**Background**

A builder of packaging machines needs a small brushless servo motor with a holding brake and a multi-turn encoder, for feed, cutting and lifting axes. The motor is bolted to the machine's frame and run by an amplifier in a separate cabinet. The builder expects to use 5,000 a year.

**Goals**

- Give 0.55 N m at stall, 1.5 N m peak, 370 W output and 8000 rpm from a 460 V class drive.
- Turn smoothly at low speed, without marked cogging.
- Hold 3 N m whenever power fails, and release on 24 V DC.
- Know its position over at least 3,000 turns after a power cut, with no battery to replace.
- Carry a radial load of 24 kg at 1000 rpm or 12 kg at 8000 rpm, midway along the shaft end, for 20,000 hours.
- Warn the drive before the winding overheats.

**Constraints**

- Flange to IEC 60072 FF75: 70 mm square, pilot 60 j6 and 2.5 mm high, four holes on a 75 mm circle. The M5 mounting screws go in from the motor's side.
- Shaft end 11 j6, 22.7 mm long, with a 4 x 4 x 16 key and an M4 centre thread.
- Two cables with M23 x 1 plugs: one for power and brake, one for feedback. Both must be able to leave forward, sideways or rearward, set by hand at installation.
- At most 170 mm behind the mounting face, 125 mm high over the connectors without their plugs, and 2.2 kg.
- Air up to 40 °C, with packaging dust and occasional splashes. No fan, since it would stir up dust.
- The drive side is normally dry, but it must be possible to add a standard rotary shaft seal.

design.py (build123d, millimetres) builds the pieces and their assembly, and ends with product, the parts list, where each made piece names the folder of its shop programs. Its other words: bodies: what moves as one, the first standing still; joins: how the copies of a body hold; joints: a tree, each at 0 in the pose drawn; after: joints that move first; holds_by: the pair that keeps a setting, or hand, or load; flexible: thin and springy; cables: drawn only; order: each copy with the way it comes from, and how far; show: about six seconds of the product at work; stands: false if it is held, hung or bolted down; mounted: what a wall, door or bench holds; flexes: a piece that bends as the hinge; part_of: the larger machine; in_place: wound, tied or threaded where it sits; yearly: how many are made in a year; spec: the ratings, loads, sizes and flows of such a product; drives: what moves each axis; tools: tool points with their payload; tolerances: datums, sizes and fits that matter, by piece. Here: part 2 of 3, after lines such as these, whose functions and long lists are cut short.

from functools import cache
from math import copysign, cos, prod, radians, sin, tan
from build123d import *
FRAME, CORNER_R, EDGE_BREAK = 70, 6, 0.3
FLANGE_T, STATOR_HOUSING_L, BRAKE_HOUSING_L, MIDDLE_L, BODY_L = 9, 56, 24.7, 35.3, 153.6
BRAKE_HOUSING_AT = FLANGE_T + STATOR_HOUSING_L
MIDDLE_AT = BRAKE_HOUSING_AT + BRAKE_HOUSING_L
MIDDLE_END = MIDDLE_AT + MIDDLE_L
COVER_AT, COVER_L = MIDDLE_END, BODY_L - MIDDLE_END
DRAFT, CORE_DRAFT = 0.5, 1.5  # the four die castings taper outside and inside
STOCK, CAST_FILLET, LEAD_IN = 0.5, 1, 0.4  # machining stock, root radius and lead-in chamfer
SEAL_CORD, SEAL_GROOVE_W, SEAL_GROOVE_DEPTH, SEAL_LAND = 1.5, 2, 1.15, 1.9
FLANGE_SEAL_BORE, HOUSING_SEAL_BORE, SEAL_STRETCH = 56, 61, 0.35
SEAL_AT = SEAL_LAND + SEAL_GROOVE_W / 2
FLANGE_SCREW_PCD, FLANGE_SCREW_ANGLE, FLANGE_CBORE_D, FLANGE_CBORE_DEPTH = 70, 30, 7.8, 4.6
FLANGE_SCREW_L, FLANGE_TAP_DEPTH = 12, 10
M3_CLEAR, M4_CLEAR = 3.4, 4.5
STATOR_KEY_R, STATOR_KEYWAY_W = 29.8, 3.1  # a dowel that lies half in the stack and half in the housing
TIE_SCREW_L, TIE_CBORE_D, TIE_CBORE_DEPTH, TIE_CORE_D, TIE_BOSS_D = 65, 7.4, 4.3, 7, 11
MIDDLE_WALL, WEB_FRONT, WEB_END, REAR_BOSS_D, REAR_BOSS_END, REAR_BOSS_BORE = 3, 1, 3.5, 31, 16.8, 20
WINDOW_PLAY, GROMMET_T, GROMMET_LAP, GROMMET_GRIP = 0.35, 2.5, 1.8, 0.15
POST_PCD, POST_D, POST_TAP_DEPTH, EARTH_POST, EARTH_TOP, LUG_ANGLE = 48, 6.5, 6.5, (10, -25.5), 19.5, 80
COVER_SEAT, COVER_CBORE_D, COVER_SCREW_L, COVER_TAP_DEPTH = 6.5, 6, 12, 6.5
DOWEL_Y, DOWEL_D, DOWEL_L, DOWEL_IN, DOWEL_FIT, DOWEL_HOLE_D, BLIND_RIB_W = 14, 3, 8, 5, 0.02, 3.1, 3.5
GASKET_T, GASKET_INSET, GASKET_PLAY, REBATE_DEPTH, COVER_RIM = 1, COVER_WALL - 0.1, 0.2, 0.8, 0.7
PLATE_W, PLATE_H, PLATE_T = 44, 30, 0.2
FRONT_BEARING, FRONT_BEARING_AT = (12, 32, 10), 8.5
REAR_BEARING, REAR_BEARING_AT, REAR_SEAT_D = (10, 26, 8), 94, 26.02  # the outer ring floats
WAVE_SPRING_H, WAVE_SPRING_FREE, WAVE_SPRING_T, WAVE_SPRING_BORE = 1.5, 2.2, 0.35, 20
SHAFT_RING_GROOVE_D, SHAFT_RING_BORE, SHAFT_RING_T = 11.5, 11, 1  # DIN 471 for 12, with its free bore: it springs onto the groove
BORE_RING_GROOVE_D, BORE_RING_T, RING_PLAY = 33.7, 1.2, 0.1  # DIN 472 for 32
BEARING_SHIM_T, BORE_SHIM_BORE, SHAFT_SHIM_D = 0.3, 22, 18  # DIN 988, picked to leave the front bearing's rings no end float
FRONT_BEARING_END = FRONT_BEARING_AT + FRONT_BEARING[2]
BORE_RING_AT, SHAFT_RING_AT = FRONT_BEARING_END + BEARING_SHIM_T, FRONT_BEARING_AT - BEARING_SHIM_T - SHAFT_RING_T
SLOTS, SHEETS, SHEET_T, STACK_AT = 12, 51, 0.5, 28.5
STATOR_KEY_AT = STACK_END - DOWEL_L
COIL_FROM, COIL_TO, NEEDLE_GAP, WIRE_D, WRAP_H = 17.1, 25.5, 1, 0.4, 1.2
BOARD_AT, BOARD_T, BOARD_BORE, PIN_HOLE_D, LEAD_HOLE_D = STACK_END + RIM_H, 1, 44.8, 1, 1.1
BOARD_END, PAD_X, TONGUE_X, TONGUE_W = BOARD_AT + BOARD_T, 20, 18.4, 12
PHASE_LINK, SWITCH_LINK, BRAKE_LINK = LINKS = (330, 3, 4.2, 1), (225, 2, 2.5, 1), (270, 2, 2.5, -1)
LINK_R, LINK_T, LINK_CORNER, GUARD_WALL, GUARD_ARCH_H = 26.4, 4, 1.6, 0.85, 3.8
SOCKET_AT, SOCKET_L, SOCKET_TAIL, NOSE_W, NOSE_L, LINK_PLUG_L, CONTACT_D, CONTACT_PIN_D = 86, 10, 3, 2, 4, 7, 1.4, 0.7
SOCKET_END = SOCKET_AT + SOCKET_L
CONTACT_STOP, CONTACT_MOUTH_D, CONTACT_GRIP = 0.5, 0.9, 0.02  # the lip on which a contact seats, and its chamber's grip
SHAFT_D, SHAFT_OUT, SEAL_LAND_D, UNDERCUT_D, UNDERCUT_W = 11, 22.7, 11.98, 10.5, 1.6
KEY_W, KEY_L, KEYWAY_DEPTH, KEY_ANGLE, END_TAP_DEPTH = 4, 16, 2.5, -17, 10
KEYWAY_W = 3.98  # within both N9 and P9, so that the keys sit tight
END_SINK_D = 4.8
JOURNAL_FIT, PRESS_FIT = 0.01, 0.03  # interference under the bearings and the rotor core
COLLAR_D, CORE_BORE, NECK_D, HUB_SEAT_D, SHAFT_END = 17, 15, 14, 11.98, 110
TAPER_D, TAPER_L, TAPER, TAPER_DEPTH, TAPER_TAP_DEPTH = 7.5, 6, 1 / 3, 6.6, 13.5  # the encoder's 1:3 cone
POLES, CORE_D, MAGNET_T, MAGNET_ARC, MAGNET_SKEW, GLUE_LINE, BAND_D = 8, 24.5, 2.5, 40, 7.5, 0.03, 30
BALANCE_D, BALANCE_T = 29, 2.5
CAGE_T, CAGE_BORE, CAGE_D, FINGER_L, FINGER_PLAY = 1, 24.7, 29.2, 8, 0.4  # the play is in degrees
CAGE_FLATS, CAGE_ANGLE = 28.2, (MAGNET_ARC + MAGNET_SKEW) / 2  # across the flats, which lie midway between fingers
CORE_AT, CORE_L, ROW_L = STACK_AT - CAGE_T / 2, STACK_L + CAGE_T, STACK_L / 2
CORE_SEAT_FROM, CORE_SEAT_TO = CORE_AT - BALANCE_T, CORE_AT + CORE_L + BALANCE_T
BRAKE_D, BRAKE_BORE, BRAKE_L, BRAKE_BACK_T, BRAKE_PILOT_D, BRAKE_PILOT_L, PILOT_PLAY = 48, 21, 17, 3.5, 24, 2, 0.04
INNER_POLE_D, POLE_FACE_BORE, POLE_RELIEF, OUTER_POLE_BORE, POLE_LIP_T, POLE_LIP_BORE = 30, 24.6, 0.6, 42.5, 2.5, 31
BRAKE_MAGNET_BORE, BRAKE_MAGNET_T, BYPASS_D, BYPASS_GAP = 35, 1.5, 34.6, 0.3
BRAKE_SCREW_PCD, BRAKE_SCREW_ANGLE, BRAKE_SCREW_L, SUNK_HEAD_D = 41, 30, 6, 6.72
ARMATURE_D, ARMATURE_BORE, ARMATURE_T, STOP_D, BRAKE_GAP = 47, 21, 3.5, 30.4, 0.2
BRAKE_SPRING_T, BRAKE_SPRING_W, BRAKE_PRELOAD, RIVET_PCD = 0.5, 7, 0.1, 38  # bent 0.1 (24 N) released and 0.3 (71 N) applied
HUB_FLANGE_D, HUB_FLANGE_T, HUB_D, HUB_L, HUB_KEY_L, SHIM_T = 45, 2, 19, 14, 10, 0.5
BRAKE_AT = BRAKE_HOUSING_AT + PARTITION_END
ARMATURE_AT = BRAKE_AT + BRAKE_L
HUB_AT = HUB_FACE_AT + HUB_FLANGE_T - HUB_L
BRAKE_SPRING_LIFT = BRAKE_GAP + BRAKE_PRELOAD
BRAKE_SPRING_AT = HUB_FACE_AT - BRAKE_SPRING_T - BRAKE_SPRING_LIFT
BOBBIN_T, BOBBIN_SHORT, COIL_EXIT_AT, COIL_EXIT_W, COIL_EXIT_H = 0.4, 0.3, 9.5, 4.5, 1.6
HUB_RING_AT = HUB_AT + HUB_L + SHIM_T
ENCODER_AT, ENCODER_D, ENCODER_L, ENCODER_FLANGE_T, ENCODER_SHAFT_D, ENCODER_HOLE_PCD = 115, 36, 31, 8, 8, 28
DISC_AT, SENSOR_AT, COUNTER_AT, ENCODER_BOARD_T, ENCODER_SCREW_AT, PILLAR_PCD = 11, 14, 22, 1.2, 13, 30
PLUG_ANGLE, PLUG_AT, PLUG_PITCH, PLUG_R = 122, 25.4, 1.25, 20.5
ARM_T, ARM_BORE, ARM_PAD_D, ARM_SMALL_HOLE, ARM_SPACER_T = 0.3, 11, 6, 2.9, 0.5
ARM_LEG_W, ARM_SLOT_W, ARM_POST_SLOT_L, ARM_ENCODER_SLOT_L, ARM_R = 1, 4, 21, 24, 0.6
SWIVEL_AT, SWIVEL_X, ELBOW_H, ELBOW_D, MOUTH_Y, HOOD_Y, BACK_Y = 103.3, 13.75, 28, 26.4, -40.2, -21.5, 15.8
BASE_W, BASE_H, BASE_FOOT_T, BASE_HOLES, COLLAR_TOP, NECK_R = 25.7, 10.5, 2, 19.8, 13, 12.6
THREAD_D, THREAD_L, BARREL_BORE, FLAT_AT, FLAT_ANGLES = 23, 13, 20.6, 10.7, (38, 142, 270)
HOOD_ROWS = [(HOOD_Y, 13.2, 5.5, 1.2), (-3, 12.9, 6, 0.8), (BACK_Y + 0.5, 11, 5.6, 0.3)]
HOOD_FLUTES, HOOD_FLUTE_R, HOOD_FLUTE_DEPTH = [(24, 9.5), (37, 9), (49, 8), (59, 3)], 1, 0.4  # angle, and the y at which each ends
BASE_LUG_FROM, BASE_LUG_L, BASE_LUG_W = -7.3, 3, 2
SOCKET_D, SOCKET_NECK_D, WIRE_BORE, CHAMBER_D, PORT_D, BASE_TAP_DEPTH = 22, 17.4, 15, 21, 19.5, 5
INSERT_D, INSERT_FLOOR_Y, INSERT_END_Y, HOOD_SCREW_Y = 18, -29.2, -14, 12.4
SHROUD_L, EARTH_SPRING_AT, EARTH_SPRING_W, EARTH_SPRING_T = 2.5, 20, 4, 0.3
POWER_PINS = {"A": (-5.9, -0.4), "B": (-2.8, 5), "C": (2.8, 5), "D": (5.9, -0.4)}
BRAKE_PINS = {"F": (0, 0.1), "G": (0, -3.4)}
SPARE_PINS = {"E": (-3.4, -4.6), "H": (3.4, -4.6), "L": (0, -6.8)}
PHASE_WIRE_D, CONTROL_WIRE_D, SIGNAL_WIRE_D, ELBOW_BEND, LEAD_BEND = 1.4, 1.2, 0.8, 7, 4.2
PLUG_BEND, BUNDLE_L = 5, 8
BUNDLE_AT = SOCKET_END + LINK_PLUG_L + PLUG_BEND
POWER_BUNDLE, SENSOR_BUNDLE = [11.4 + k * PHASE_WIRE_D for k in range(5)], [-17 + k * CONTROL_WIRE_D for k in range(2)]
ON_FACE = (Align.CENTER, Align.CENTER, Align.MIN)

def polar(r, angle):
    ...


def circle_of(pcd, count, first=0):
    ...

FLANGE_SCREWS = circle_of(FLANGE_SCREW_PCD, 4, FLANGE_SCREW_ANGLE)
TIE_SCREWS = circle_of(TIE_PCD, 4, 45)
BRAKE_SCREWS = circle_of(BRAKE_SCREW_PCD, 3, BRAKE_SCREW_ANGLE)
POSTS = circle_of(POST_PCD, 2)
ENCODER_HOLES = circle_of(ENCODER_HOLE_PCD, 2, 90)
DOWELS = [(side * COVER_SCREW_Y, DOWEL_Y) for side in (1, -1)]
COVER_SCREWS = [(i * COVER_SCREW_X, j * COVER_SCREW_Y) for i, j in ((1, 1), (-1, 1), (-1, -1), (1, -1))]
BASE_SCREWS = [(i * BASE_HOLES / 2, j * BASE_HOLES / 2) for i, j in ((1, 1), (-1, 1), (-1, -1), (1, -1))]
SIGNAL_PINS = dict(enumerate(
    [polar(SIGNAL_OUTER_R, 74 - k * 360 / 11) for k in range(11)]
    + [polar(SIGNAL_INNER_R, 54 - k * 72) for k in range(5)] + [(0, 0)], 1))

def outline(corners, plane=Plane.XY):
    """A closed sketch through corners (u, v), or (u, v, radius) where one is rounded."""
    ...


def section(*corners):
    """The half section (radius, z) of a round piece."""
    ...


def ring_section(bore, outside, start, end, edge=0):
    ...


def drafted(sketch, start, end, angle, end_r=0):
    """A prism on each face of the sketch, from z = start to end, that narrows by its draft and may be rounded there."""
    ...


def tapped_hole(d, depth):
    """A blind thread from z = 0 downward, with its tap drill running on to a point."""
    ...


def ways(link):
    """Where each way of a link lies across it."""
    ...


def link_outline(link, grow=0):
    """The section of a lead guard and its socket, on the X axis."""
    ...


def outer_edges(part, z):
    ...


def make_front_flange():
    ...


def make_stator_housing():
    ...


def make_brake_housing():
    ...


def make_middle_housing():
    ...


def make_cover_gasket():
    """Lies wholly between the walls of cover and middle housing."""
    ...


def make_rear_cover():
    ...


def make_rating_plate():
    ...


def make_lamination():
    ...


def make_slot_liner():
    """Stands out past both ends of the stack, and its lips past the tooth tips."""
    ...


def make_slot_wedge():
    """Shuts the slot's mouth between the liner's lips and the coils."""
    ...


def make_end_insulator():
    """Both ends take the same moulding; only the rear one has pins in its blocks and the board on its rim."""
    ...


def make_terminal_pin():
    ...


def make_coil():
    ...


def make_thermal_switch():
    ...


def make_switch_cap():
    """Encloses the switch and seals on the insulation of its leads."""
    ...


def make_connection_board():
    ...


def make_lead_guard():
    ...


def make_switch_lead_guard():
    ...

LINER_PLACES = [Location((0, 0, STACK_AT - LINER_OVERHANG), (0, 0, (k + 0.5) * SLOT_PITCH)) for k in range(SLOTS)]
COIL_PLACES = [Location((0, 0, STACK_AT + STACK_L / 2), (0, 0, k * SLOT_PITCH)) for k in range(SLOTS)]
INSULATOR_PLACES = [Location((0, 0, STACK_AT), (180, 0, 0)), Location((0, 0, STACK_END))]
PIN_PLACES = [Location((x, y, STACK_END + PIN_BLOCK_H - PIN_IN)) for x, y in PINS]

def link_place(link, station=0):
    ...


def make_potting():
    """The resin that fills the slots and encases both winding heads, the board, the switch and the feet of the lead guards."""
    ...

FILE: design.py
# ---------------------------------------------------------------- sockets and plugs

def noses(link):
    """A chamber for each way; the rib on the first one is the link's key."""
    with BuildSketch() as chambers:
        with Locations(*[(LINK_R, y) for y in ways(link)]):
            Rectangle(NOSE_W, NOSE_W)
        with Locations((LINK_R + link[3] * NOSE_W / 2, ways(link)[0])):
            Rectangle(1, 0.6)
    return chambers.sketch


def make_socket(link):
    """Its tail sits in the lead guard; its head passes the web and the grommet."""
    with BuildPart() as socket:
        extrude(link_outline(link), amount=SOCKET_L)
        chamfer(outer_edges(socket.part, SOCKET_L), LEAD_IN)
        add(drafted(link_outline(link, -GUARD_WALL), 0, -SOCKET_TAIL, DRAFT))
        extrude(noses(link).moved(Pos(0, 0, SOCKET_L - NOSE_L)), amount=NOSE_L, dir=(0, 0, 1), mode=Mode.SUBTRACT)
        with Locations(*[Location((LINK_R, y, -SOCKET_TAIL), (180, 0, 0)) for y in ways(link)]):
            CounterBoreHole(CONTACT_MOUTH_D / 2, (CONTACT_D - CONTACT_GRIP) / 2, SOCKET_TAIL + SOCKET_L - NOSE_L - CONTACT_STOP)
    return socket.part


def make_plug(link):
    """Its body keeps the grommet on the socket."""
    with BuildPart() as plug:
        extrude(link_outline(link, 0.8), amount=LINK_PLUG_L)
        extrude(noses(link), amount=NOSE_L, dir=(0, 0, -1))
        with Locations(*[(LINK_R, y, LINK_PLUG_L) for y in ways(link)]):
            CounterBoreHole(CONTACT_MOUTH_D / 2, (CONTACT_D - CONTACT_GRIP) / 2, LINK_PLUG_L + NOSE_L - CONTACT_STOP)
    return plug.part


def make_socket_contact():
    end = SOCKET_L - NOSE_L - CONTACT_STOP
    with BuildPart() as contact:
        revolve(section((0, -SOCKET_TAIL), (CONTACT_D / 2, -SOCKET_TAIL), (CONTACT_D / 2, end), (CONTACT_PIN_D / 2, end),
                        (CONTACT_PIN_D / 2, end - NOSE_L), (0, end - NOSE_L)), Axis.Z)
    return contact.part


def make_plug_contact():
    tip, shoulder = -2 * NOSE_L, CONTACT_STOP - NOSE_L
    with BuildPart() as contact:
        revolve(section((0, tip), (CONTACT_PIN_D / 2, tip, 0.3), (CONTACT_PIN_D / 2, shoulder), (CONTACT_D / 2, shoulder),
                        (CONTACT_D / 2, LINK_PLUG_L), (0, LINK_PLUG_L)), Axis.Z)
    return contact.part


def grommet(link):
    """Grips a socket and lies over its window, against brake dust."""
    with BuildPart() as pad:
        with BuildSketch():
            add(link_outline(link, GROMMET_LAP))
            add(link_outline(link, -GROMMET_GRIP), mode=Mode.SUBTRACT)
        extrude(amount=GROMMET_T)
    return pad.part


def make_power_grommet():
    return grommet(PHASE_LINK)


def make_signal_grommet():
    return grommet(SWITCH_LINK)


# ---------------------------------------------------------------- rotor

# Diameter, start and end of each step of the shaft, from the output end rearward
SHAFT_STEPS = [
    (SHAFT_D, -SHAFT_OUT, 0),
    (SEAL_LAND_D, 0, FRONT_BEARING_AT),
    (FRONT_BEARING[0] + JOURNAL_FIT, FRONT_BEARING_AT, FRONT_BEARING_END),
    (COLLAR_D, FRONT_BEARING_END, CORE_SEAT_FROM),
    (CORE_BORE + PRESS_FIT, CORE_SEAT_FROM, CORE_SEAT_TO + LEAD_IN),
    (NECK_D, CORE_SEAT_TO + LEAD_IN, HUB_AT - SHIM_T),
    (HUB_SEAT_D, HUB_AT - SHIM_T, REAR_BEARING_AT),
    (REAR_BEARING[0] + JOURNAL_FIT, REAR_BEARING_AT, SHAFT_END)]
RING_GROOVES = (SHAFT_RING_AT, HUB_RING_AT - RING_PLAY)
HUB_KEY_AT = HUB_AT + HUB_L / 2
MAGNET_PLACES = [(CORE_AT + row * (ROW_L + CAGE_T), k * 360 / POLES + row * MAGNET_SKEW) for row in (0, 1) for k in range(POLES)]


def make_shaft():
    with BuildPart() as shaft:
        for d, start, end in SHAFT_STEPS:
            with Locations((0, 0, start)):
                Cylinder(d / 2, end - start, align=ON_FACE)
        for z in (-SHAFT_OUT, 0, CORE_SEAT_TO + LEAD_IN, SHAFT_END):
            chamfer(outer_edges(shaft.part, z), EDGE_BREAK)
        revolve(ring_section(UNDERCUT_D, SHAFT_D + 0.1, -UNDERCUT_W, 0), Axis.Z, mode=Mode.SUBTRACT)
        for z in RING_GROOVES:
            revolve(ring_section(SHAFT_RING_GROOVE_D, NECK_D, z, z + SHAFT_RING_T + RING_PLAY), Axis.Z, mode=Mode.SUBTRACT)
        with BuildSketch(Plane.ZX.offset(SHAFT_D / 2 - KEYWAY_DEPTH)):
            with Locations((-SHAFT_OUT, 0)):
                SlotOverall(2 * KEY_L, KEYWAY_W)
        with BuildSketch(Plane.ZX.offset(FRONT_BEARING[0] / 2 - KEYWAY_DEPTH)):
            with Locations((HUB_KEY_AT, 0)):
                SlotOverall(HUB_KEY_L, KEYWAY_W)
        extrude(amount=KEY_W, mode=Mode.SUBTRACT)
        with Locations(Location((0, 0, -SHAFT_OUT), (180, 0, 0))):
            add(tapped_hole(4, END_TAP_DEPTH), mode=Mode.SUBTRACT)
        revolve(section((0, -SHAFT_OUT), (END_SINK_D / 2, -SHAFT_OUT), (0, END_SINK_D / 2 - SHAFT_OUT)), Axis.Z, mode=Mode.SUBTRACT)
        small = (TAPER_D - TAPER * TAPER_L) / 2
        revolve(section((0, SHAFT_END), (TAPER_D / 2, SHAFT_END), (small, SHAFT_END - TAPER_L), (small, SHAFT_END - TAPER_DEPTH),
                        (0, SHAFT_END - TAPER_DEPTH)), Axis.Z, mode=Mode.SUBTRACT)
        with Locations((0, 0, SHAFT_END)):
            add(tapped_hole(3, TAPER_TAP_DEPTH), mode=Mode.SUBTRACT)
    return shaft.part


def make_key(length, square_end=False):
    """A DIN 6885 key along Z, standing on y = 0."""
    with BuildPart() as key:
        with BuildSketch(Plane.ZX):
            SlotOverall(length, KEY_W)
            if square_end:
                with Locations((-length / 4, 0)):
                    Rectangle(length / 2, KEY_W)
        extrude(amount=KEY_W)
        chamfer(key.faces().sort_by(Axis.Y)[-1].edges(), 0.2)
    return key.part


def make_ring(bore, outside, length, edge=0):
    with BuildPart() as ring:
        revolve(ring_section(bore, outside, 0, length, edge), Axis.Z)
    return ring.part


def make_rotor_core():
    with BuildPart() as core:
        revolve(ring_section(CORE_BORE, CORE_D, 0, CORE_L, LEAD_IN), Axis.Z)
    return core.part


def make_balance_ring():
    with BuildPart() as ring:
        revolve(ring_section(CORE_BORE, BALANCE_D, 0, BALANCE_T, EDGE_BREAK), Axis.Z)
    return ring.part


def make_magnet():
    with BuildPart() as magnet:
        revolve(ring_section(CORE_D + 2 * GLUE_LINE, CORE_D + 2 * MAGNET_T, GLUE_LINE, ROW_L - GLUE_LINE), Axis.Z, MAGNET_ARC)
    return magnet.part


def make_magnet_cage():
    """A ring between the two rows, whose fingers set the magnets' pitch and the rows' offset."""
    half = (360 / POLES - MAGNET_ARC - FINGER_PLAY) / 2
    finger = outline([polar(CAGE_BORE / 2 + 0.05, -half), polar(CAGE_D / 2 - 0.05, -half), polar(CAGE_D / 2 - 0.05, half), polar(CAGE_BORE / 2 + 0.05, half)])
    with BuildPart() as cage:
        revolve(ring_section(CAGE_BORE, CAGE_D, 0, CAGE_T), Axis.Z)
        # One flat sinks the gate's vestige clear of the band, and the other keeps the balance.
        Box(CAGE_FLATS, 2 * CAGE_D, CAGE_T, align=ON_FACE, mode=Mode.INTERSECT)
        for root, tip, skew in ((0, -FINGER_L, 0), (CAGE_T, CAGE_T + FINGER_L, MAGNET_SKEW)):
            with PolarLocations(0, POLES, (360 / POLES + MAGNET_ARC) / 2 + skew - CAGE_ANGLE):
                add(drafted(finger, root, tip, DRAFT))
    return cage.part


def bearing_radii(size):
    """Shoulder of the inner ring, ball circle, shoulder of the outer ring, and a ball's radius."""
    a, b = size[0] / 2, size[1] / 2
    return a + 0.32 * (b - a), (a + b) / 2, b - 0.22 * (b - a), 0.29 * (b - a)


def make_bearing_ring(size, outer):
    inner_r, pitch_r, outer_r, ball_r = bearing_radii(size)
    with BuildPart() as ring:
        if outer:
            revolve(ring_section(2 * outer_r, size[1], 0, size[2], EDGE_BREAK), Axis.Z)
        else:
            revolve(ring_section(size[0], 2 * inner_r, 0, size[2], EDGE_BREAK), Axis.Z)
        with Locations((0, 0, size[2] / 2)):
            Torus(pitch_r, ball_r, mode=Mode.SUBTRACT)
    return ring.part


def make_bearing_balls(size):
    _, pitch_r, _, ball_r = bearing_radii(size)
    with BuildPart() as balls:
        revolve(ring_section(2 * pitch_r - 2, 2 * pitch_r + 2, size[2] / 2 - 0.4, size[2] / 2 + 0.4), Axis.Z)
        with Locations(*[(x, y, size[2] / 2) for x, y in circle_of(2 * pitch_r, 7)]):
            Sphere(ball_r - 0.01)
    return balls.part


def make_bearing_seal(size):
    inner_r, _, outer_r, _ = bearing_radii(size)
    return make_ring(2 * inner_r + 0.1, 2 * outer_r, 0.8)


def make_circlip(seat_d, thickness, width, lug):
    """An open ring with two eyes: on a shaft if width is positive, in a bore if it is negative."""
    r, way = seat_d / 2, width / abs(width)
    eyes = [(r + way * lug / 2, side * (lug / 2 + 0.4 - way * 0.1)) for side in (1, -1)]
    with BuildPart() as clip:
        with BuildSketch():
            Circle(max(r, r + width))
            Circle(min(r, r + width), mode=Mode.SUBTRACT)
            with Locations(*eyes):
                Circle(lug / 2)
                Circle(lug / 4, mode=Mode.SUBTRACT)
            with Locations((r, 0)):
                Rectangle(2 * lug + 2, 0.9, mode=Mode.SUBTRACT)
            Circle(r, mode=Mode.SUBTRACT if way > 0 else Mode.INTERSECT)
        extrude(amount=thickness)
    return clip.part


def make_wave_spring():
    """Three waves between the floor of the seat and the outer ring."""
    thickness, steps, bore, outside = WAVE_SPRING_T, 24, WAVE_SPRING_BORE, REAR_BEARING[1] - 0.4
    lifts = [(WAVE_SPRING_H - thickness) * (1 - cos(radians(3 * k * 360 / steps))) / 2 for k in range(steps + 1)]
    sections = [ring_section(bore, outside, z, z + thickness).rotate(Axis.Z, k * 360 / steps) for k, z in enumerate(lifts)]
    with BuildPart() as spring:
        loft(sections[:steps // 2 + 1], ruled=True)
        loft(sections[steps // 2:], ruled=True)
    return spring.part


# ---------------------------------------------------------------- brake

LIP_AT = BRAKE_BACK_T + BRAKE_MAGNET_T
BOBBIN_AT, BOBBIN_END = LIP_AT + POLE_LIP_T, BRAKE_L - BOBBIN_SHORT
ARMATURE_RIVETS, HUB_RIVETS = circle_of(RIVET_PCD, 3, 30), circle_of(RIVET_PCD, 3, 90)
RIVET_D, RIVET_HEAD_D, RIVET_HEAD_H, RIVET_LAND, RIVET_ROOM_D = 2, 3.5, 0.7, 1.2, 4
ARMATURE_RIM_T = BRAKE_SPRING_AT - ARMATURE_AT


def make_inner_pole():
    """Back plate and inner pole; the land beside the magnet faces the outer pole's lip across the bypass gap."""
    bore, pilot, land = BRAKE_BORE / 2, (BRAKE_PILOT_D - PILOT_PLAY) / 2, LIP_AT - BYPASS_GAP
    with BuildPart() as pole:
        revolve(section((bore, -BRAKE_PILOT_L), (pilot - LEAD_IN, -BRAKE_PILOT_L), (pilot, LEAD_IN - BRAKE_PILOT_L), (pilot, 0),
                        (BRAKE_D / 2, 0), (BRAKE_D / 2, BRAKE_BACK_T), (BYPASS_D / 2, BRAKE_BACK_T), (BYPASS_D / 2, land),
                        (INNER_POLE_D / 2, land), (INNER_POLE_D / 2, BRAKE_L), (POLE_FACE_BORE / 2, BRAKE_L),
                        (POLE_FACE_BORE / 2, BRAKE_L - POLE_RELIEF), (bore, BRAKE_L - POLE_RELIEF)), Axis.Z)
        with Locations(*BRAKE_SCREWS):
            Hole(3 / 2)
    return pole.part


def coil_exit():
    """The slot by which the coil's ends pass the outer pole."""
    with BuildPart() as slot:
        with Locations(link_place(BRAKE_LINK, COIL_EXIT_AT) * Pos(OUTER_POLE_BORE / 2 - 1, 0)):
            Box(LINK_R - OUTER_POLE_BORE / 2, COIL_EXIT_W, COIL_EXIT_H, align=(Align.MIN, Align.CENTER, Align.CENTER))
    return slot.part


def make_outer_pole():
    with BuildPart() as pole:
        revolve(section((POLE_LIP_BORE / 2, LIP_AT), (BRAKE_D / 2, LIP_AT), (BRAKE_D / 2, BRAKE_L - POLE_RELIEF), (ARMATURE_D / 2, BRAKE_L),
                        (OUTER_POLE_BORE / 2, BRAKE_L), (OUTER_POLE_BORE / 2, BOBBIN_AT), (POLE_LIP_BORE / 2, BOBBIN_AT)), Axis.Z)
        add(coil_exit(), mode=Mode.SUBTRACT)
    return pole.part


def make_brake_magnet():
    with BuildPart() as magnet:
        revolve(ring_section(BRAKE_MAGNET_BORE, BRAKE_D, 0, BRAKE_MAGNET_T), Axis.Z)
        with Locations(*BRAKE_SCREWS):
            Hole(M3_CLEAR / 2)
    return magnet.part


@cache
def make_brake_coil():
    """Both ends run out through the outer pole and along the bobbin's post to their contacts."""
    outside, rise = OUTER_POLE_BORE - 2 * BOBBIN_T, SOCKET_AT - SOCKET_TAIL - BRAKE_AT - COIL_EXIT_AT
    with BuildPart() as coil:
        revolve(ring_section(INNER_POLE_D + 2 * BOBBIN_T, outside, BOBBIN_AT + BOBBIN_T, BOBBIN_END - BOBBIN_T), Axis.Z)
        with Locations(*[link_place(BRAKE_LINK, COIL_EXIT_AT) * Pos(LINK_R, y) for y in ways(BRAKE_LINK)]):
            with Locations((WIRE_D, 0)):
                Box(LINK_R - outside / 2 + 1, 2 * WIRE_D, 2 * WIRE_D, align=(Align.MAX, Align.CENTER, Align.CENTER))
            Box(2 * WIRE_D, 2 * WIRE_D, rise, align=ON_FACE)
    return coil.part


def make_brake_bobbin():
    """Insulates the coil from both poles; its post reaches past the armature and ends in a keyed socket."""
    head = SOCKET_AT - BRAKE_AT
    with BuildPart(mode=Mode.PRIVATE) as post:
        extrude(link_outline(BRAKE_LINK).moved(Pos(0, 0, LIP_AT)), amount=head - LIP_AT)
        with Locations((LINK_R - LINK_T / 2, 0, LIP_AT)):
            Box(LINK_T / 2, COIL_EXIT_W, BRAKE_L - 1 - LIP_AT, align=ON_FACE)
        Cylinder(BRAKE_D / 2, 2 * BRAKE_L, mode=Mode.SUBTRACT)
        with Locations((0, 0, head)):
            add(make_socket(BRAKE_LINK))
        with Locations(*[(LINK_R, y, head + SOCKET_L) for y in ways(BRAKE_LINK)]):
            Hole(CONTACT_D / 2, SOCKET_L + SOCKET_TAIL)
    with BuildPart() as bobbin:
        revolve(ring_section(INNER_POLE_D, OUTER_POLE_BORE, BOBBIN_AT, BOBBIN_END), Axis.Z)
        add(coil_exit())
        with Locations(link_place(BRAKE_LINK)):
            add(post.part)
        add(make_brake_coil(), mode=Mode.SUBTRACT)
    return bobbin.part


def make_armature():
    """Its raised middle stops on the hub while the spring is still bent."""
    with BuildPart() as armature:
        revolve(section((ARMATURE_BORE / 2, 0), (ARMATURE_D / 2, 0), (ARMATURE_D / 2, ARMATURE_RIM_T), (STOP_D / 2, ARMATURE_RIM_T),
                        (STOP_D / 2, ARMATURE_T), (ARMATURE_BORE / 2, ARMATURE_T)), Axis.Z)
        with Locations(*[Location((x, y, 0), (180, 0, 0)) for x, y in ARMATURE_RIVETS]):
            CounterBoreHole(RIVET_D / 2, RIVET_ROOM_D / 2, ARMATURE_RIM_T - RIVET_LAND)
        with Locations(*HUB_RIVETS):
            Hole(RIVET_ROOM_D / 2)
    return armature.part


def make_brake_spring():
    step, bends = 7.5, [0, 0, 0.07, 0.26, 0.5, 0.74, 0.93, 1, 1]
    lifts = [BRAKE_SPRING_LIFT * bend for bend in bends + bends[-2::-1]]
    sections = [ring_section(RIVET_PCD - BRAKE_SPRING_W, RIVET_PCD + BRAKE_SPRING_W, z, z + BRAKE_SPRING_T).rotate(Axis.Z, k * step)
                for k, z in enumerate(lifts)]
    with BuildPart(mode=Mode.PRIVATE) as wave:
        loft(sections, ruled=True)
    with BuildPart() as spring:
        with PolarLocations(0, 3, 30):
            add(wave.part)
        with Locations(*ARMATURE_RIVETS, *HUB_RIVETS):
            Hole(RIVET_D / 2)
    return spring.part


def make_brake_hub():
    face = HUB_L - HUB_FLANGE_T
    with BuildPart() as hub:
        revolve(section((FRONT_BEARING[0] / 2, 0), (HUB_D / 2, 0), (HUB_D / 2, face), (HUB_FLANGE_D / 2, face),
                        (HUB_FLANGE_D / 2, HUB_L), (FRONT_BEARING[0] / 2, HUB_L)), Axis.Z)
        with BuildSketch():
            Rectangle(KEY_W, 7.8, align=(Align.CENTER, Align.MIN))  # DIN 6885 keyway
        extrude(amount=HUB_L, mode=Mode.SUBTRACT)
        with Locations(*[(x, y, HUB_L) for x, y in HUB_RIVETS]):
            CounterBoreHole(RIVET_D / 2, RIVET_ROOM_D / 2, HUB_FLANGE_T - RIVET_LAND)
        with Locations(*ARMATURE_RIVETS):
            Hole(RIVET_ROOM_D / 2)  # a dial gauge reads the armature's stroke here
    return hub.part


def make_brake_rivet():
    grip, r, head = RIVET_LAND + BRAKE_SPRING_T, RIVET_D / 2, RIVET_HEAD_D / 2
    with BuildPart() as rivet:
        revolve(section((0, -RIVET_HEAD_H), (head, -RIVET_HEAD_H), (head, 0), (r, 0), (r, grip), (head, grip),
                        (head, grip + RIVET_HEAD_H), (0, grip + RIVET_HEAD_H)), Axis.Z)
    return rivet.part


# ---------------------------------------------------------------- encoder

PILLARS = circle_of(PILLAR_PCD, 3, 60)
CAP_WALL = 0.8


def make_encoder_body():
    with BuildPart() as body:
        revolve(ring_section(ENCODER_SHAFT_D + 0.06, ENCODER_D, 0, ENCODER_FLANGE_T), Axis.Z)
        with Locations(*[(x, y, ENCODER_FLANGE_T) for x, y in PILLARS]):
            Cylinder(1.8, SENSOR_AT - ENCODER_FLANGE_T, align=ON_FACE)
        with Locations((-10, 4, ENCODER_FLANGE_T)):
            Cylinder(2, 2.4, align=ON_FACE)  # light source under the disc's track
        with Locations(*ENCODER_HOLES):
            Cylinder(2.5 / 2, 6, align=ON_FACE, mode=Mode.SUBTRACT)
    return body.part


def make_encoder_shaft():
    nose, r = SHAFT_END - ENCODER_AT, ENCODER_SHAFT_D / 2
    with BuildPart() as shaft:
        revolve(section((1.6, nose - TAPER_L), ((TAPER_D - TAPER * TAPER_L) / 2, nose - TAPER_L), (TAPER_D / 2, nose), (r, nose + 1.5),
                        (r, ENCODER_FLANGE_T + 0.3), (7, ENCODER_FLANGE_T + 0.3), (7, DISC_AT), (r, DISC_AT),
                        (r, ENCODER_SCREW_AT), (1.6, ENCODER_SCREW_AT)), Axis.Z)
    return shaft.part


def make_sensor_board():
    with BuildPart() as board:
        revolve(ring_section(9, ENCODER_D - 2, 0, ENCODER_BOARD_T), Axis.Z)
        with Locations((-10, 4, -0.5)):
            Box(4, 5, 1)
        with Locations((0, 0, ENCODER_BOARD_T)):
            with PolarLocations(11, 3):
                Box(5, 8, 1.2, align=ON_FACE)  # signal, line driver and memory chips
        with Locations(*[(x, y, ENCODER_BOARD_T) for x, y in PILLARS]):
            Cylinder(1.6, COUNTER_AT - SENSOR_AT - ENCODER_BOARD_T, align=ON_FACE)
    return board.part


def make_turn_counter():
    with BuildPart() as counter:
        for k, (x, y) in enumerate(circle_of(20, 6, 30)):
            with Locations((x, y, -4)):
                Cylinder(1.2, 4, align=ON_FACE)
                with Locations((0, 0, 0.4 + 1.5 * (k % 2))):
                    Cylinder(5.4, 1.1, align=ON_FACE)
        revolve(ring_section(9, 26, -0.6, 0), Axis.Z)
    return counter.part


def make_counter_board():
    with BuildPart() as board:
        revolve(ring_section(9, ENCODER_D - 2, 0, ENCODER_BOARD_T), Axis.Z)
        with Locations(Location((0, 0, PLUG_AT - COUNTER_AT), (0, 0, PLUG_ANGLE))):
            with Locations((15, 0)):
                Box(6, 13, 2 * (PLUG_AT - COUNTER_AT - ENCODER_BOARD_T))  # 8-way socket
            add(plug_body(), mode=Mode.SUBTRACT)
    return board.part


def plug_body():
    with BuildPart() as plug:
        with Locations((PLUG_R - 3.5, 0)):
            Box(7, 11, 2.4)
            with Locations((0, 0, 1.4)):
                Box(7, 2, 0.6)  # keying rib
    return plug.part


def make_encoder_cap():
    r = ENCODER_D / 2
    with BuildPart() as cap:
        revolve(section((r, ENCODER_FLANGE_T), (r, ENCODER_L, 1.2), (3.5, ENCODER_L), (3.5, ENCODER_L - CAP_WALL),
                        (r - CAP_WALL, ENCODER_L - CAP_WALL), (r - CAP_WALL, ENCODER_FLANGE_T)), Axis.Z)
        with Locations(Location((*polar(r, PLUG_ANGLE), PLUG_AT), (0, 0, PLUG_ANGLE))):
            Box(6, 13.4, 4.8, mode=Mode.SUBTRACT)
    return cap.part


def make_torque_arm():
    """A plate whose four pads each hang on two thin legs: stiff against turning, soft along and across the shaft."""
    with BuildSketch() as pads:
        with Locations(*POSTS, *ENCODER_HOLES):
            Circle(ARM_PAD_D / 2)
    with BuildPart() as arm:
        with BuildSketch() as blank:
            Rectangle(POST_PCD + ARM_LEG_W, ENCODER_HOLE_PCD + ARM_LEG_W)
            for pcd, length, angle in ((POST_PCD, ARM_POST_SLOT_L, 0), (ENCODER_HOLE_PCD, ARM_ENCODER_SLOT_L, 90)):
                with PolarLocations((pcd - ARM_LEG_W - ARM_SLOT_W) / 2, 2, angle):
                    Rectangle(ARM_SLOT_W, length, mode=Mode.SUBTRACT)
            add(pads.sketch)
            fillet([v for v in blank.vertices() if min(abs(v.X), abs(v.Y)) > 0.1], ARM_R)
            Circle(ARM_BORE / 2, mode=Mode.SUBTRACT)
            with Locations(*POSTS):
                Circle(M3_CLEAR / 2, mode=Mode.SUBTRACT)
            with Locations(*ENCODER_HOLES):
                Circle(ARM_SMALL_HOLE / 2, mode=Mode.SUBTRACT)
        extrude(amount=ARM_T)
    return arm.part


# ---------------------------------------------------------------- connectors

BARREL_AXIS = Plane(origin=(0, 0, ELBOW_H), x_dir=(1, 0, 0), z_dir=(0, -1, 0))
BASE_FLOOR, SLEEVE_H, SWIVEL_SEAL_AT, BASE_SEAL_R = 2.5, 4.5, 10.6, 11.1

def make_connector_base():
    with BuildPart() as base:
        with BuildSketch():
            RectangleRounded(BASE_W, BASE_W, 2.5)
        extrude(amount=BASE_H)
        Cylinder(NECK_R, COLLAR_TOP, align=ON_FACE)
        with Locations(*[(side * (BASE_W - BASE_LUG_W * 2) / 2, BASE_LUG_FROM + BASE_LUG_L / 2) for side in (1, -1)]):
            Box(2 * BASE_LUG_W, BASE_LUG_L, COLLAR_TOP, align=ON_FACE)  # each flank rises to the collar's top at its front
        with BuildSketch(Plane.XY.offset(BASE_FOOT_T)):
            with GridLocations(BASE_HOLES + 3.2, BASE_HOLES + 3.2, 2, 2):
                RectangleRounded(8, 8, 2.4)  # room for the screws' heads
        extrude(amount=COLLAR_TOP, mode=Mode.SUBTRACT)
        revolve(section((0, 0), (SOCKET_NECK_D / 2 + 0.05, 0), (SOCKET_NECK_D / 2 + 0.05, BASE_FLOOR), (SOCKET_D / 2, BASE_FLOOR),
                        (SOCKET_D / 2, COLLAR_TOP), (0, COLLAR_TOP)), Axis.Z, mode=Mode.SUBTRACT)
        revolve(ring_section(2 * BASE_SEAL_R - 1.6, 2 * BASE_SEAL_R + 1.6, 0, 0.92), Axis.Z, mode=Mode.SUBTRACT)
        with Locations(*BASE_SCREWS):
            Hole(1.35)
    return base.part


def hood_section(y, side, ridge, crown):
    """Across the hood at y: half width at the axis, half width of the band on top, and that band's crown."""
    r = ELBOW_D / 2
    with BuildSketch(Plane.XZ.offset(-y)) as across:
        with BuildLine(Location((0, ELBOW_H))):
            ThreePointArc((-ridge, r - crown), (0, r), (ridge, r - crown))
            ThreePointArc((ridge, r - crown), (side, 0), (0, -r))
            ThreePointArc((0, -r), (-side, 0), (-ridge, r - crown))
        make_face()
    return across.sketch


def hood_flute(angle, end):
    """The cutter of one flute, which follows the hood's shoulder from near the barrel to y = end."""
    r, rows = ELBOW_D / 2, [row[0] for row in HOOD_ROWS]
    rings = []
    for y in (HOOD_Y + 1.5, (HOOD_Y + end) / 2, end):
        weights = [prod((y - other) / (row - other) for other in rows if other != row) for row in rows]
        side, ridge, crown = (sum(w * row[k] for w, row in zip(weights, HOOD_ROWS)) for k in (1, 2, 3))
        shoulder = Edge.make_three_point_arc((ridge, r - crown), (side, 0), (0, -r))
        height = r * sin(radians(angle)) - shoulder.arc_center.Y
        out = Vector((shoulder.radius ** 2 - height ** 2) ** 0.5, height).normalized()
        centre = shoulder.arc_center + out * (shoulder.radius + HOOD_FLUTE_R - HOOD_FLUTE_DEPTH)
        with BuildSketch(Plane.XZ.offset(-y)) as ring:
            with Locations((centre.X, ELBOW_H + centre.Y)):
                Circle(HOOD_FLUTE_R, align=Align.CENTER)
        rings.append(ring.sketch)
    with BuildPart() as cutter:
        loft(rings)
    return cutter.part


@cache
def elbow_body():
    """Hood and socket as one hollow shape."""
    r, top = ELBOW_D / 2, ELBOW_H + ELBOW_D / 2
    with BuildPart() as elbow:
        loft([hood_section(*row) for row in HOOD_ROWS])
        # The back is rounded about the swivel so that it passes the other connector's flank.
        with BuildPart(mode=Mode.PRIVATE) as swing:
            revolve(section((0, COLLAR_TOP), (NECK_R - 0.5, COLLAR_TOP), (14.1, ELBOW_H), (BACK_Y, ELBOW_H + 10),
                            (BACK_Y, top + 1), (0, top + 1)), Axis.Z)
            Box(2 * ELBOW_D, 1 - HOOD_Y, top + 1, align=(Align.CENTER, Align.MAX, Align.MIN))
        add(swing.part, mode=Mode.INTERSECT)
        with BuildSketch(Plane.XY.offset(COLLAR_TOP)):
            Circle(NECK_R)
        with BuildSketch(Plane.XY.offset(ELBOW_H)):
            with Locations((0, 1)):
                Circle(NECK_R)
        loft(ruled=True)
        # Four flutes along each shoulder, and a marking flat on each side
        flutes = [hood_flute(*flute) for flute in HOOD_FLUTES]
        add([*flutes, *[flute.mirror(Plane.YZ) for flute in flutes]], mode=Mode.SUBTRACT)
        with Locations(*[(side * (r + 0.45), -10, ELBOW_H - 1.5) for side in (1, -1)]):
            Box(2, 6, 12, mode=Mode.SUBTRACT)
        # Wire passage
        revolve(section((0, COLLAR_TOP), (WIRE_BORE / 2, COLLAR_TOP), (CHAMBER_D / 2 - 0.5, COLLAR_TOP + 2),
                        (CHAMBER_D / 2 - 0.5, ELBOW_H), (0, ELBOW_H)), Axis.Z, mode=Mode.SUBTRACT)
        with BuildSketch(Plane.XZ.offset(-HOOD_Y)):
            with Locations((0, ELBOW_H)):
                Circle(CHAMBER_D / 2)
        extrude(amount=HOOD_Y - 8.5, mode=Mode.SUBTRACT)
    return elbow.part


def seam_side():
    """What lies below and behind the slanted seam between hood and socket."""
    return outline([(-17, 0), (-17, 15), (-6, 17.5, 14), (3, 22.5, 14), (11, 34), (20, 34), (20, 0)], Plane.YZ)


def make_connector_hood():
    top = ELBOW_H + ELBOW_D / 2
    with BuildPart() as hood:
        add(elbow_body())
        extrude(seam_side(), amount=ELBOW_D, both=True, mode=Mode.SUBTRACT)
        with BuildSketch(Plane.XZ.offset(-HOOD_Y)):
            with Locations((0, ELBOW_H)):
                Circle(THREAD_D / 2)
        extrude(amount=-3, mode=Mode.SUBTRACT)
        with BuildSketch(Plane.XY.offset(top)):
            with Locations((0, HOOD_SCREW_Y + 2)):
                SlotCenterToCenter(4, 5, rotation=90)
        extrude(amount=-1.2, mode=Mode.SUBTRACT)
        with Locations((0, HOOD_SCREW_Y, top - 1.2)):
            CounterBoreHole(1.1, 1.95, 2)
        with BuildSketch(Plane.XY.offset(top)):
            with Locations((0, -17.3)):
                RegularPolygon(1.6, 3, rotation=-90)  # arrow that lines up the plug
        extrude(amount=-0.3, mode=Mode.SUBTRACT)
    return hood.part


def make_connector_socket():
    r, neck, bore, seal = SOCKET_D / 2 - 0.05, SOCKET_NECK_D / 2, WIRE_BORE / 2, SWIVEL_SEAL_AT
    with BuildPart() as socket:
        add(elbow_body())
        extrude(seam_side(), amount=ELBOW_D, both=True, mode=Mode.INTERSECT)
        # The spigot runs in the base, and its rim is flared under it
        revolve(section((bore, COLLAR_TOP), (r, COLLAR_TOP), (r, seal + 0.8), (r - 0.87, seal + 0.8), (r - 0.87, seal - 0.8), (r, seal - 0.8),
                        (r, BASE_FLOOR + SLEEVE_H + 0.3), (9.9, BASE_FLOOR + SLEEVE_H + 0.3), (9.9, BASE_FLOOR + 1), (neck, BASE_FLOOR + 1),
                        (neck, -0.05), (neck + 0.7, -0.05), (neck + 0.7, -1), (neck, -1.8), (bore + 0.5, -1.8), (bore, 0)), Axis.Z)
        with Locations((0, HOOD_SCREW_Y, 34)):
            Hole(2 / 2, 5)
    return socket.part


def make_friction_sleeve():
    """Twelve flats press 0.1 into the socket"""
    with BuildPart() as sleeve:
        with BuildSketch():
            Circle(SOCKET_D / 2)
            RegularPolygon(9.8, 12, major_radius=False, mode=Mode.SUBTRACT)
        extrude(amount=SLEEVE_H)
    return sleeve.part


def make_connector_barrel():
    """Along Z toward its mouth, which lies at z = -MOUTH_Y."""
    r, mouth, face = THREAD_D / 2, -MOUTH_Y, -HOOD_Y
    ridges = [point for k in range(THREAD_L) for point in ((r - 0.1, mouth - 1.5 - k), (r, mouth - 2 - k))]  # shallow turns
    end = mouth - 1.5 - THREAD_L
    with BuildPart() as barrel:
        revolve(section((BARREL_BORE / 2, mouth), (r - 0.7, mouth), (r - 0.55, mouth - 1), *ridges,
                        (r - 0.55, end), (r - 0.55, end - 1.2), (r, end - 1.4), (r, face + 2),
                        (ELBOW_D / 2 - 0.8, face + 1.4), (ELBOW_D / 2, face + 0.4), (ELBOW_D / 2, face), (r, face), (r, face - 3),
                        (INSERT_D / 2, face - 3), (INSERT_D / 2, -INSERT_FLOOR_Y - 2), (BARREL_BORE / 2, -INSERT_FLOOR_Y - 2)), Axis.Z)
        with Locations(*[Location((*polar(FLAT_AT + 1, angle), end - 0.5), (0, 0, angle)) for angle in FLAT_ANGLES]):
            Box(2, 10, THREAD_L + 2, align=ON_FACE, mode=Mode.SUBTRACT)  # flats for the quick-lock plug
    return barrel.part


def make_power_insert():
    floor, back, mouth = -INSERT_FLOOR_Y, -INSERT_END_Y - SHROUD_L, -MOUTH_Y
    with BuildPart() as insert:
        revolve(section((0, back), (INSERT_D / 2, back), (INSERT_D / 2, floor - 2), (BARREL_BORE / 2, floor - 2), (BARREL_BORE / 2, mouth - 0.1),
                        (8.9, mouth - 0.1), (8.9, floor), (0, floor)), Axis.Z)
        with BuildSketch(Plane.XY.offset(floor)):
            with Locations(*[Location(polar(8.9, angle), angle) for angle in (10, 65, 125, 190)]):
                Rectangle(1.4, 4)  # keyways for the plug
            with Locations(Location(polar(8.9, 270), 270)):
                Rectangle(1.4, 6)
        extrude(amount=mouth - floor, mode=Mode.SUBTRACT)
        with Locations(*[(x, y, floor) for x, y in (*BRAKE_PINS.values(), *SPARE_PINS.values())]):
            Cylinder(1.5, 4.5, align=ON_FACE)
            Hole(0.5)
        with Locations(*POWER_PINS.values()):
            Hole(1)
        # Each crimp barrel lies in a chamber of its own, and a window beside the earth pin takes its spring
        for pins, r in ((POWER_PINS, 1.4), (BRAKE_PINS, 0.9)):
            with Locations(*[(x, y, back) for x, y in pins.values()]):
                Cylinder(r, SHROUD_L, align=ON_FACE, mode=Mode.SUBTRACT)
        with BuildSketch(Plane.XY.offset(EARTH_SPRING_AT)):
            with Locations(POWER_PINS["D"]):
                SlotCenterPoint((2, 0), (0, 0), 3.2)
        extrude(amount=EARTH_SPRING_W, mode=Mode.SUBTRACT)
    return insert.part


def make_earth_spring():
    """Clips round the earth pin and presses 0.1 into the barrel's bare bore, so that the whole elbow is earthed"""
    x, y = POWER_PINS["D"]
    tip = INSERT_D / 2 + 0.1 - EARTH_SPRING_T / 2
    with BuildPart() as spring:
        with BuildSketch():
            with BuildLine(mode=Mode.PRIVATE) as leaf:
                ThreePointArc((x + 0.4, y + 1.1), (tip - 0.9, y + 1), (tip, y - 0.6))
            SlotArc(leaf.wire(), EARTH_SPRING_T)
            with Locations((x, y)):
                Circle(1 + EARTH_SPRING_T)
                Circle(0.97, mode=Mode.SUBTRACT)
        extrude(amount=EARTH_SPRING_W)
    return spring.part


def make_signal_insert():
    floor, back = -INSERT_FLOOR_Y, -INSERT_END_Y
    with BuildPart() as insert:
        revolve(section((0, back), (INSERT_D / 2, back), (INSERT_D / 2, floor - 2), (8.6, floor - 2), (8.6, floor), (8.9, floor),
                        (8.9, floor + 0.6), (8, floor + 0.6), (8, floor), (0, floor)), Axis.Z)
        with Locations(*SIGNAL_PINS.values()):
            Hole(0.5)
    return insert.part


def make_pin(d, tip):
    """A crimp contact along Z, with its wire barrel behind the insert."""
    r, back = d / 2, -INSERT_END_Y
    with BuildPart() as pin:
        revolve(section((0, back - 2), (r + 0.3, back - 2), (r + 0.3, back), (r, back), (r, tip, 0.9 * r), (0, tip)), Axis.Z)
    return pin.part


LUG_T, LUG_L, LUG_BARREL_AT, LUG_BARREL_D, LUG_AXIS, LOCK_WASHER_T = 0.6, 8, 4.5, 2.4, 1.3, 0.4
SHRINK_T, EARTH_SLEEVE_L, HARNESS_SLEEVE_L, HARNESS_SLEEVE_AT, HARNESS_R = 0.3, 7.5, 16, 118, PLUG_R + 4


def make_earth_lug():
    with BuildPart() as lug:
        with BuildSketch():
            Circle(3)
            Rectangle(LUG_BARREL_AT + 0.5, 1.6, align=(Align.MIN, Align.CENTER))
            Circle(1.6, mode=Mode.SUBTRACT)
        extrude(amount=LUG_T)
        with BuildSketch(Plane.YZ.offset(LUG_BARREL_AT)):
            with Locations((0, LUG_AXIS)):
                Circle(LUG_BARREL_D / 2)
        extrude(amount=LUG_L - LUG_BARREL_AT)
    return lug.part


def make_earth_sleeve():
    """Shrunk over the lug's barrel and the lead's insulation, along Z from the lug's end."""
    barrel, wire, start = LUG_BARREL_D / 2, PHASE_WIRE_D / 2, LUG_BARREL_AT + 0.7 - LUG_L
    inside = [(barrel, start), (barrel, 0), (wire, 1), (wire, start + EARTH_SLEEVE_L)]
    with BuildPart() as sleeve:
        revolve(section(*inside, *[(r + SHRINK_T, z) for r, z in inside[::-1]]), Axis.Z)
    return sleeve.part


def flat_sleeve(span, wire_d, length):
    """Binds leads side by side, along Z."""
    with BuildPart() as sleeve:
        with BuildSketch():
            SlotCenterToCenter(span, wire_d + 2 * SHRINK_T, rotation=90)
            SlotCenterToCenter(span, wire_d, rotation=90, mode=Mode.SUBTRACT)
        extrude(amount=length)
    return sleeve.part


def make_harness_sleeve():
    return flat_sleeve(7 * PLUG_PITCH, SIGNAL_WIRE_D, HARNESS_SLEEVE_L)


def make_power_sleeve():
    return flat_sleeve(POWER_BUNDLE[-1] - POWER_BUNDLE[0], PHASE_WIRE_D, BUNDLE_L)


def make_sensor_sleeve():
    return flat_sleeve(SENSOR_BUNDLE[-1] - SENSOR_BUNDLE[0], CONTROL_WIRE_D, BUNDLE_L)


def make_lock_washer():
    with BuildPart() as washer:
        with BuildSketch():
            Circle(3)
            Circle(1.6, mode=Mode.SUBTRACT)
            with PolarLocations(3, 6):
                Rectangle(1.4, 1.2, mode=Mode.SUBTRACT)
        extrude(amount=LOCK_WASHER_T)
    return washer.part


# ---------------------------------------------------------------- standard parts

CAP_HEADS = {2: (3.8, 1.5), 2.5: (4.5, 2), 3: (5.5, 2.5), 4: (7, 3)}


def make_cap_screw(d, length, lobed=False):
    head, key = CAP_HEADS[d]
    with BuildPart() as screw:
        revolve(section((0, -length), (0.38 * d, -length), (d / 2, 0.12 * d - length), (d / 2, 0), (head / 2, 0),
                        (head / 2, 0.9 * d), (head / 2 - 0.1 * d, d), (0, d)), Axis.Z)
        with BuildSketch(Plane.XY.offset(d)):
            if lobed:
                Circle(1.95)  # ISO 10664 size 20
                with PolarLocations(2.25, 6):
                    Circle(0.85, mode=Mode.SUBTRACT)
            else:
                RegularPolygon(key / 2, 6, major_radius=False)
        extrude(amount=-0.55 * d, mode=Mode.SUBTRACT)
    return screw.part


def make_sunk_screw(length):
    """ISO 10642 M3."""
    with BuildPart() as screw:
        revolve(section((0, -length), (1.2, -length), (1.5, 0.3 - length), (1.5, 1.5 - SUNK_HEAD_D / 2), (SUNK_HEAD_D / 2, 0), (0, 0)), Axis.Z)
        with BuildSketch():
            RegularPolygon(1, 6, major_radius=False)
        extrude(amount=-1.3, mode=Mode.SUBTRACT)
    return screw.part


def make_dowel():
    with BuildPart() as dowel:
        Cylinder(DOWEL_D / 2, DOWEL_L, align=ON_FACE)
        chamfer(dowel.edges().filter_by(GeomType.CIRCLE), EDGE_BREAK)
    return dowel.part


def make_o_ring(bore, cord):
    with BuildPart() as ring:
        Torus((bore + cord) / 2, cord / 2)
    return ring.part


# ---------------------------------------------------------------- places

MOTOR = Location(Plane(origin=(0, 0, FRAME / 2), x_dir=(-1, 0, 0), z_dir=(0, 1, 0)))
ROTOR = MOTOR * Rot(0, 0, KEY_ANGLE)
POWER, FEEDBACK = CONNECTORS = [Pos(side * SWIVEL_X, SWIVEL_AT, FRAME) for side in (-1, 1)]
BARREL = Location(BARREL_AXIS)
EARTH_LUG = MOTOR * Location((*EARTH_POST, MIDDLE_AT + EARTH_TOP), (0, 0, LUG_ANGLE))
LUG_END = EARTH_LUG * Location((LUG_L, 0, LUG_AXIS), (0, 90, 0))


def at(station, x=0, y=0, turn=0):
    return Location((x, y, station), (0, 0, turn))


def flipped(station, x=0, y=0):
    return Location((x, y, station), (180, 0, 0))


def round_bundle(leads):
    return Location((sum(leads) / len(leads), 0, BUNDLE_AT), (-90, 0, 90))


if __name__ == "__main__":
    lamination, liner, coil, insulator, magnet = make_lamination(), make_slot_liner(), make_coil(), make_end_insulator(), make_magnet()
    balance_ring, rivet, dowel = make_balance_ring(), make_brake_rivet(), make_dowel()
    shim, spacer = make_ring(FRONT_BEARING[0], SHAFT_SHIM_D, SHIM_T), make_ring(2.7, ARM_PAD_D, ARM_SPACER_T)
    wedge, terminal_pin, signal_grommet = make_slot_wedge(), make_terminal_pin(), make_signal_grommet()
    socket_contact, plug_contact = make_socket_contact(), make_plug_contact()
    front_seal, rear_seal = make_bearing_seal(FRONT_BEARING), make_bearing_seal(REAR_BEARING)
    shaft_ring = make_circlip(SHAFT_RING_BORE, SHAFT_RING_T, 1.7, 3.3)
    housing_seal, base_seal, swivel_seal = make_o_ring(HOUSING_SEAL_BORE + SEAL_STRETCH, SEAL_CORD), make_o_ring(21, 1.2), make_o_ring(20, 1.2)
    flange_screw, tie_screw = make_cap_screw(4, FLANGE_SCREW_L, lobed=True), make_cap_screw(4, TIE_SCREW_L)
    cover_screw, brake_screw, post_screw = make_cap_screw(3, COVER_SCREW_L), make_sunk_screw(BRAKE_SCREW_L), make_cap_screw(3, 6)
    base_screw, arm_screw, hood_screw = make_cap_screw(2.5, 6), make_cap_screw(2.5, 5), make_cap_screw(2, 8)
    base, socket, hood = make_connector_base(), make_connector_socket(), make_connector_hood()
    barrel, sleeve = make_connector_barrel(), make_friction_sleeve()
    power_pin, brake_pin, signal_pin = make_pin(2, -MOUTH_Y - 0.8), make_pin(1, -MOUTH_Y - 1), make_pin(1, -MOUTH_Y - 4)

    assembly = Compound(children=[
        MOTOR * make_front_flange(),  # Front flange-1
        MOTOR * at(FLANGE_T) * make_stator_housing(),  # Stator housing-1
        MOTOR * at(BRAKE_HOUSING_AT) * make_brake_housing(),  # Brake housing-1
        MOTOR * at(MIDDLE_AT) * make_middle_housing(),  # Middle housing-1
        MOTOR * at(COVER_AT) * make_rear_cover(),  # Rear cover-1
        MOTOR * at(BODY_L - 2 * PLATE_T) * make_rating_plate(),  # Rating plate-1
        MOTOR * at(FLANGE_T + SEAL_AT) * make_o_ring(FLANGE_SEAL_BORE + SEAL_STRETCH, SEAL_CORD),  # Flange seal-1
        *[MOTOR * at(z) * housing_seal for z in (BRAKE_HOUSING_AT - SEAL_AT, MIDDLE_AT - SEAL_AT)],  # Housing seal
        MOTOR * at(COVER_AT + (REBATE_DEPTH - GASKET_T) / 2) * make_cover_gasket(),  # Cover gasket-1
        *[MOTOR * at(MIDDLE_END - DOWEL_IN, x, y) * dowel for x, y in DOWELS],  # Dowel
        *[MOTOR * flipped(FLANGE_CBORE_DEPTH, x, y) * flange_screw for x, y in FLANGE_SCREWS],  # Flange screw
        *[MOTOR * at(MIDDLE_END - TIE_CBORE_DEPTH, x, y) * tie_screw for x, y in TIE_SCREWS],  # Tie screw
        *[MOTOR * at(COVER_AT + COVER_SEAT, x, y) * cover_screw for x, y in COVER_SCREWS],  # Cover screw

        *[MOTOR * at(STACK_AT + k * SHEET_T) * lamination for k in range(SHEETS)],  # Lamination
        MOTOR * at(STATOR_KEY_AT, STATOR_KEY_R) * make_dowel(),  # Stator key-1
        *[MOTOR * place * insulator for place in INSULATOR_PLACES],  # End insulator
        *[MOTOR * place * terminal_pin for place in PIN_PLACES],  # Terminal pin
        *[MOTOR * place * liner for place in LINER_PLACES],  # Slot liner
        *[MOTOR * place * coil for place in COIL_PLACES],  # Coil
        *[MOTOR * place * wedge for place in LINER_PLACES],  # Slot wedge
        MOTOR * link_place(SWITCH_LINK) * make_thermal_switch(),  # Thermal switch-1
        MOTOR * link_place(SWITCH_LINK) * make_switch_cap(),  # Switch cap-1
        MOTOR * make_potting(),  # Potting-1
        MOTOR * at(BOARD_AT) * make_connection_board(),  # Connection board-1

        MOTOR * link_place(PHASE_LINK, BOARD_END) * make_lead_guard(),  # Lead guard-1
        MOTOR * link_place(SWITCH_LINK, BOARD_END) * make_switch_lead_guard(),  # Switch lead guard-1
        MOTOR * link_place(PHASE_LINK, SOCKET_AT) * make_socket(PHASE_LINK),  # Phase socket-1
        MOTOR * link_place(SWITCH_LINK, SOCKET_AT) * make_socket(SWITCH_LINK),  # Sensor socket-1
        *[MOTOR * link_place(link, SOCKET_AT) * Pos(LINK_R, y) * socket_contact for link in LINKS for y in ways(link)],  # Socket contact
        MOTOR * link_place(PHASE_LINK, MIDDLE_AT + WEB_END) * make_power_grommet(),  # Power grommet-1
        *[MOTOR * link_place(link, MIDDLE_AT + WEB_END) * signal_grommet for link in (SWITCH_LINK, BRAKE_LINK)],  # Signal grommet
        MOTOR * link_place(PHASE_LINK, SOCKET_END) * make_plug(PHASE_LINK),  # Phase plug-1
        MOTOR * link_place(SWITCH_LINK, SOCKET_END) * make_plug(SWITCH_LINK),  # Sensor plug-1
        MOTOR * link_place(BRAKE_LINK, SOCKET_END) * make_plug(BRAKE_LINK),  # Brake plug-1
        *[MOTOR * link_place(link, SOCKET_END) * Pos(LINK_R, y) * plug_contact for link in LINKS for y in ways(link)],  # Plug contact

        ROTOR * make_shaft(),  # Shaft-1
        ROTOR * at(KEY_L / 2 - SHAFT_OUT, y=SHAFT_D / 2 - KEYWAY_DEPTH) * make_key(KEY_L, square_end=True),  # Output key-1
        ROTOR * at(CORE_AT) * make_rotor_core(),  # Rotor core-1
        *[ROTOR * at(z) * balance_ring for z in (CORE_SEAT_FROM, CORE_AT + CORE_L)],  # Balance ring
        ROTOR * at(CORE_AT + ROW_L, turn=CAGE_ANGLE) * make_magnet_cage(),  # Magnet cage-1
        *[ROTOR * at(station, turn=angle) * magnet for station, angle in MAGNET_PLACES],  # Magnet
        ROTOR * at(CORE_AT) * make_ring(CORE_D + 2 * MAGNET_T, BAND_D, CORE_L),  # Rotor band-1

        MOTOR * at(FRONT_BEARING_AT) * make_bearing_ring(FRONT_BEARING, outer=True),  # Front bearing outer-1
        ROTOR * at(FRONT_BEARING_AT) * make_bearing_ring(FRONT_BEARING, outer=False),  # Front bearing inner-1
        ROTOR * at(FRONT_BEARING_AT) * make_bearing_balls(FRONT_BEARING),  # Front bearing balls-1
        *[MOTOR * at(z) * front_seal for z in (FRONT_BEARING_AT + EDGE_BREAK, FRONT_BEARING_END - 1.1)],  # Front bearing seal
        MOTOR * at(REAR_BEARING_AT) * make_bearing_ring(REAR_BEARING, outer=True),  # Rear bearing outer-1
        ROTOR * at(REAR_BEARING_AT) * make_bearing_ring(REAR_BEARING, outer=False),  # Rear bearing inner-1
        ROTOR * at(REAR_BEARING_AT) * make_bearing_balls(REAR_BEARING),  # Rear bearing balls-1
        *[MOTOR * at(z) * rear_seal for z in (REAR_BEARING_AT + EDGE_BREAK, REAR_BEARING_AT + REAR_BEARING[2] - 1.1)],  # Rear bearing seal
        MOTOR * at(FRONT_BEARING_END) * make_ring(BORE_SHIM_BORE, FRONT_BEARING[1] - 0.1, BEARING_SHIM_T),  # Bore shim-1
        ROTOR * at(FRONT_BEARING_AT - BEARING_SHIM_T) * make_ring(FRONT_BEARING[0], SHAFT_SHIM_D, BEARING_SHIM_T),  # Shaft shim-1
        MOTOR * at(BORE_RING_AT) * make_circlip(BORE_RING_GROOVE_D, BORE_RING_T, -3, 5),  # Bore ring-1
        *[ROTOR * at(z, turn=-90) * shaft_ring for z in (SHAFT_RING_AT, HUB_RING_AT)],  # Shaft ring
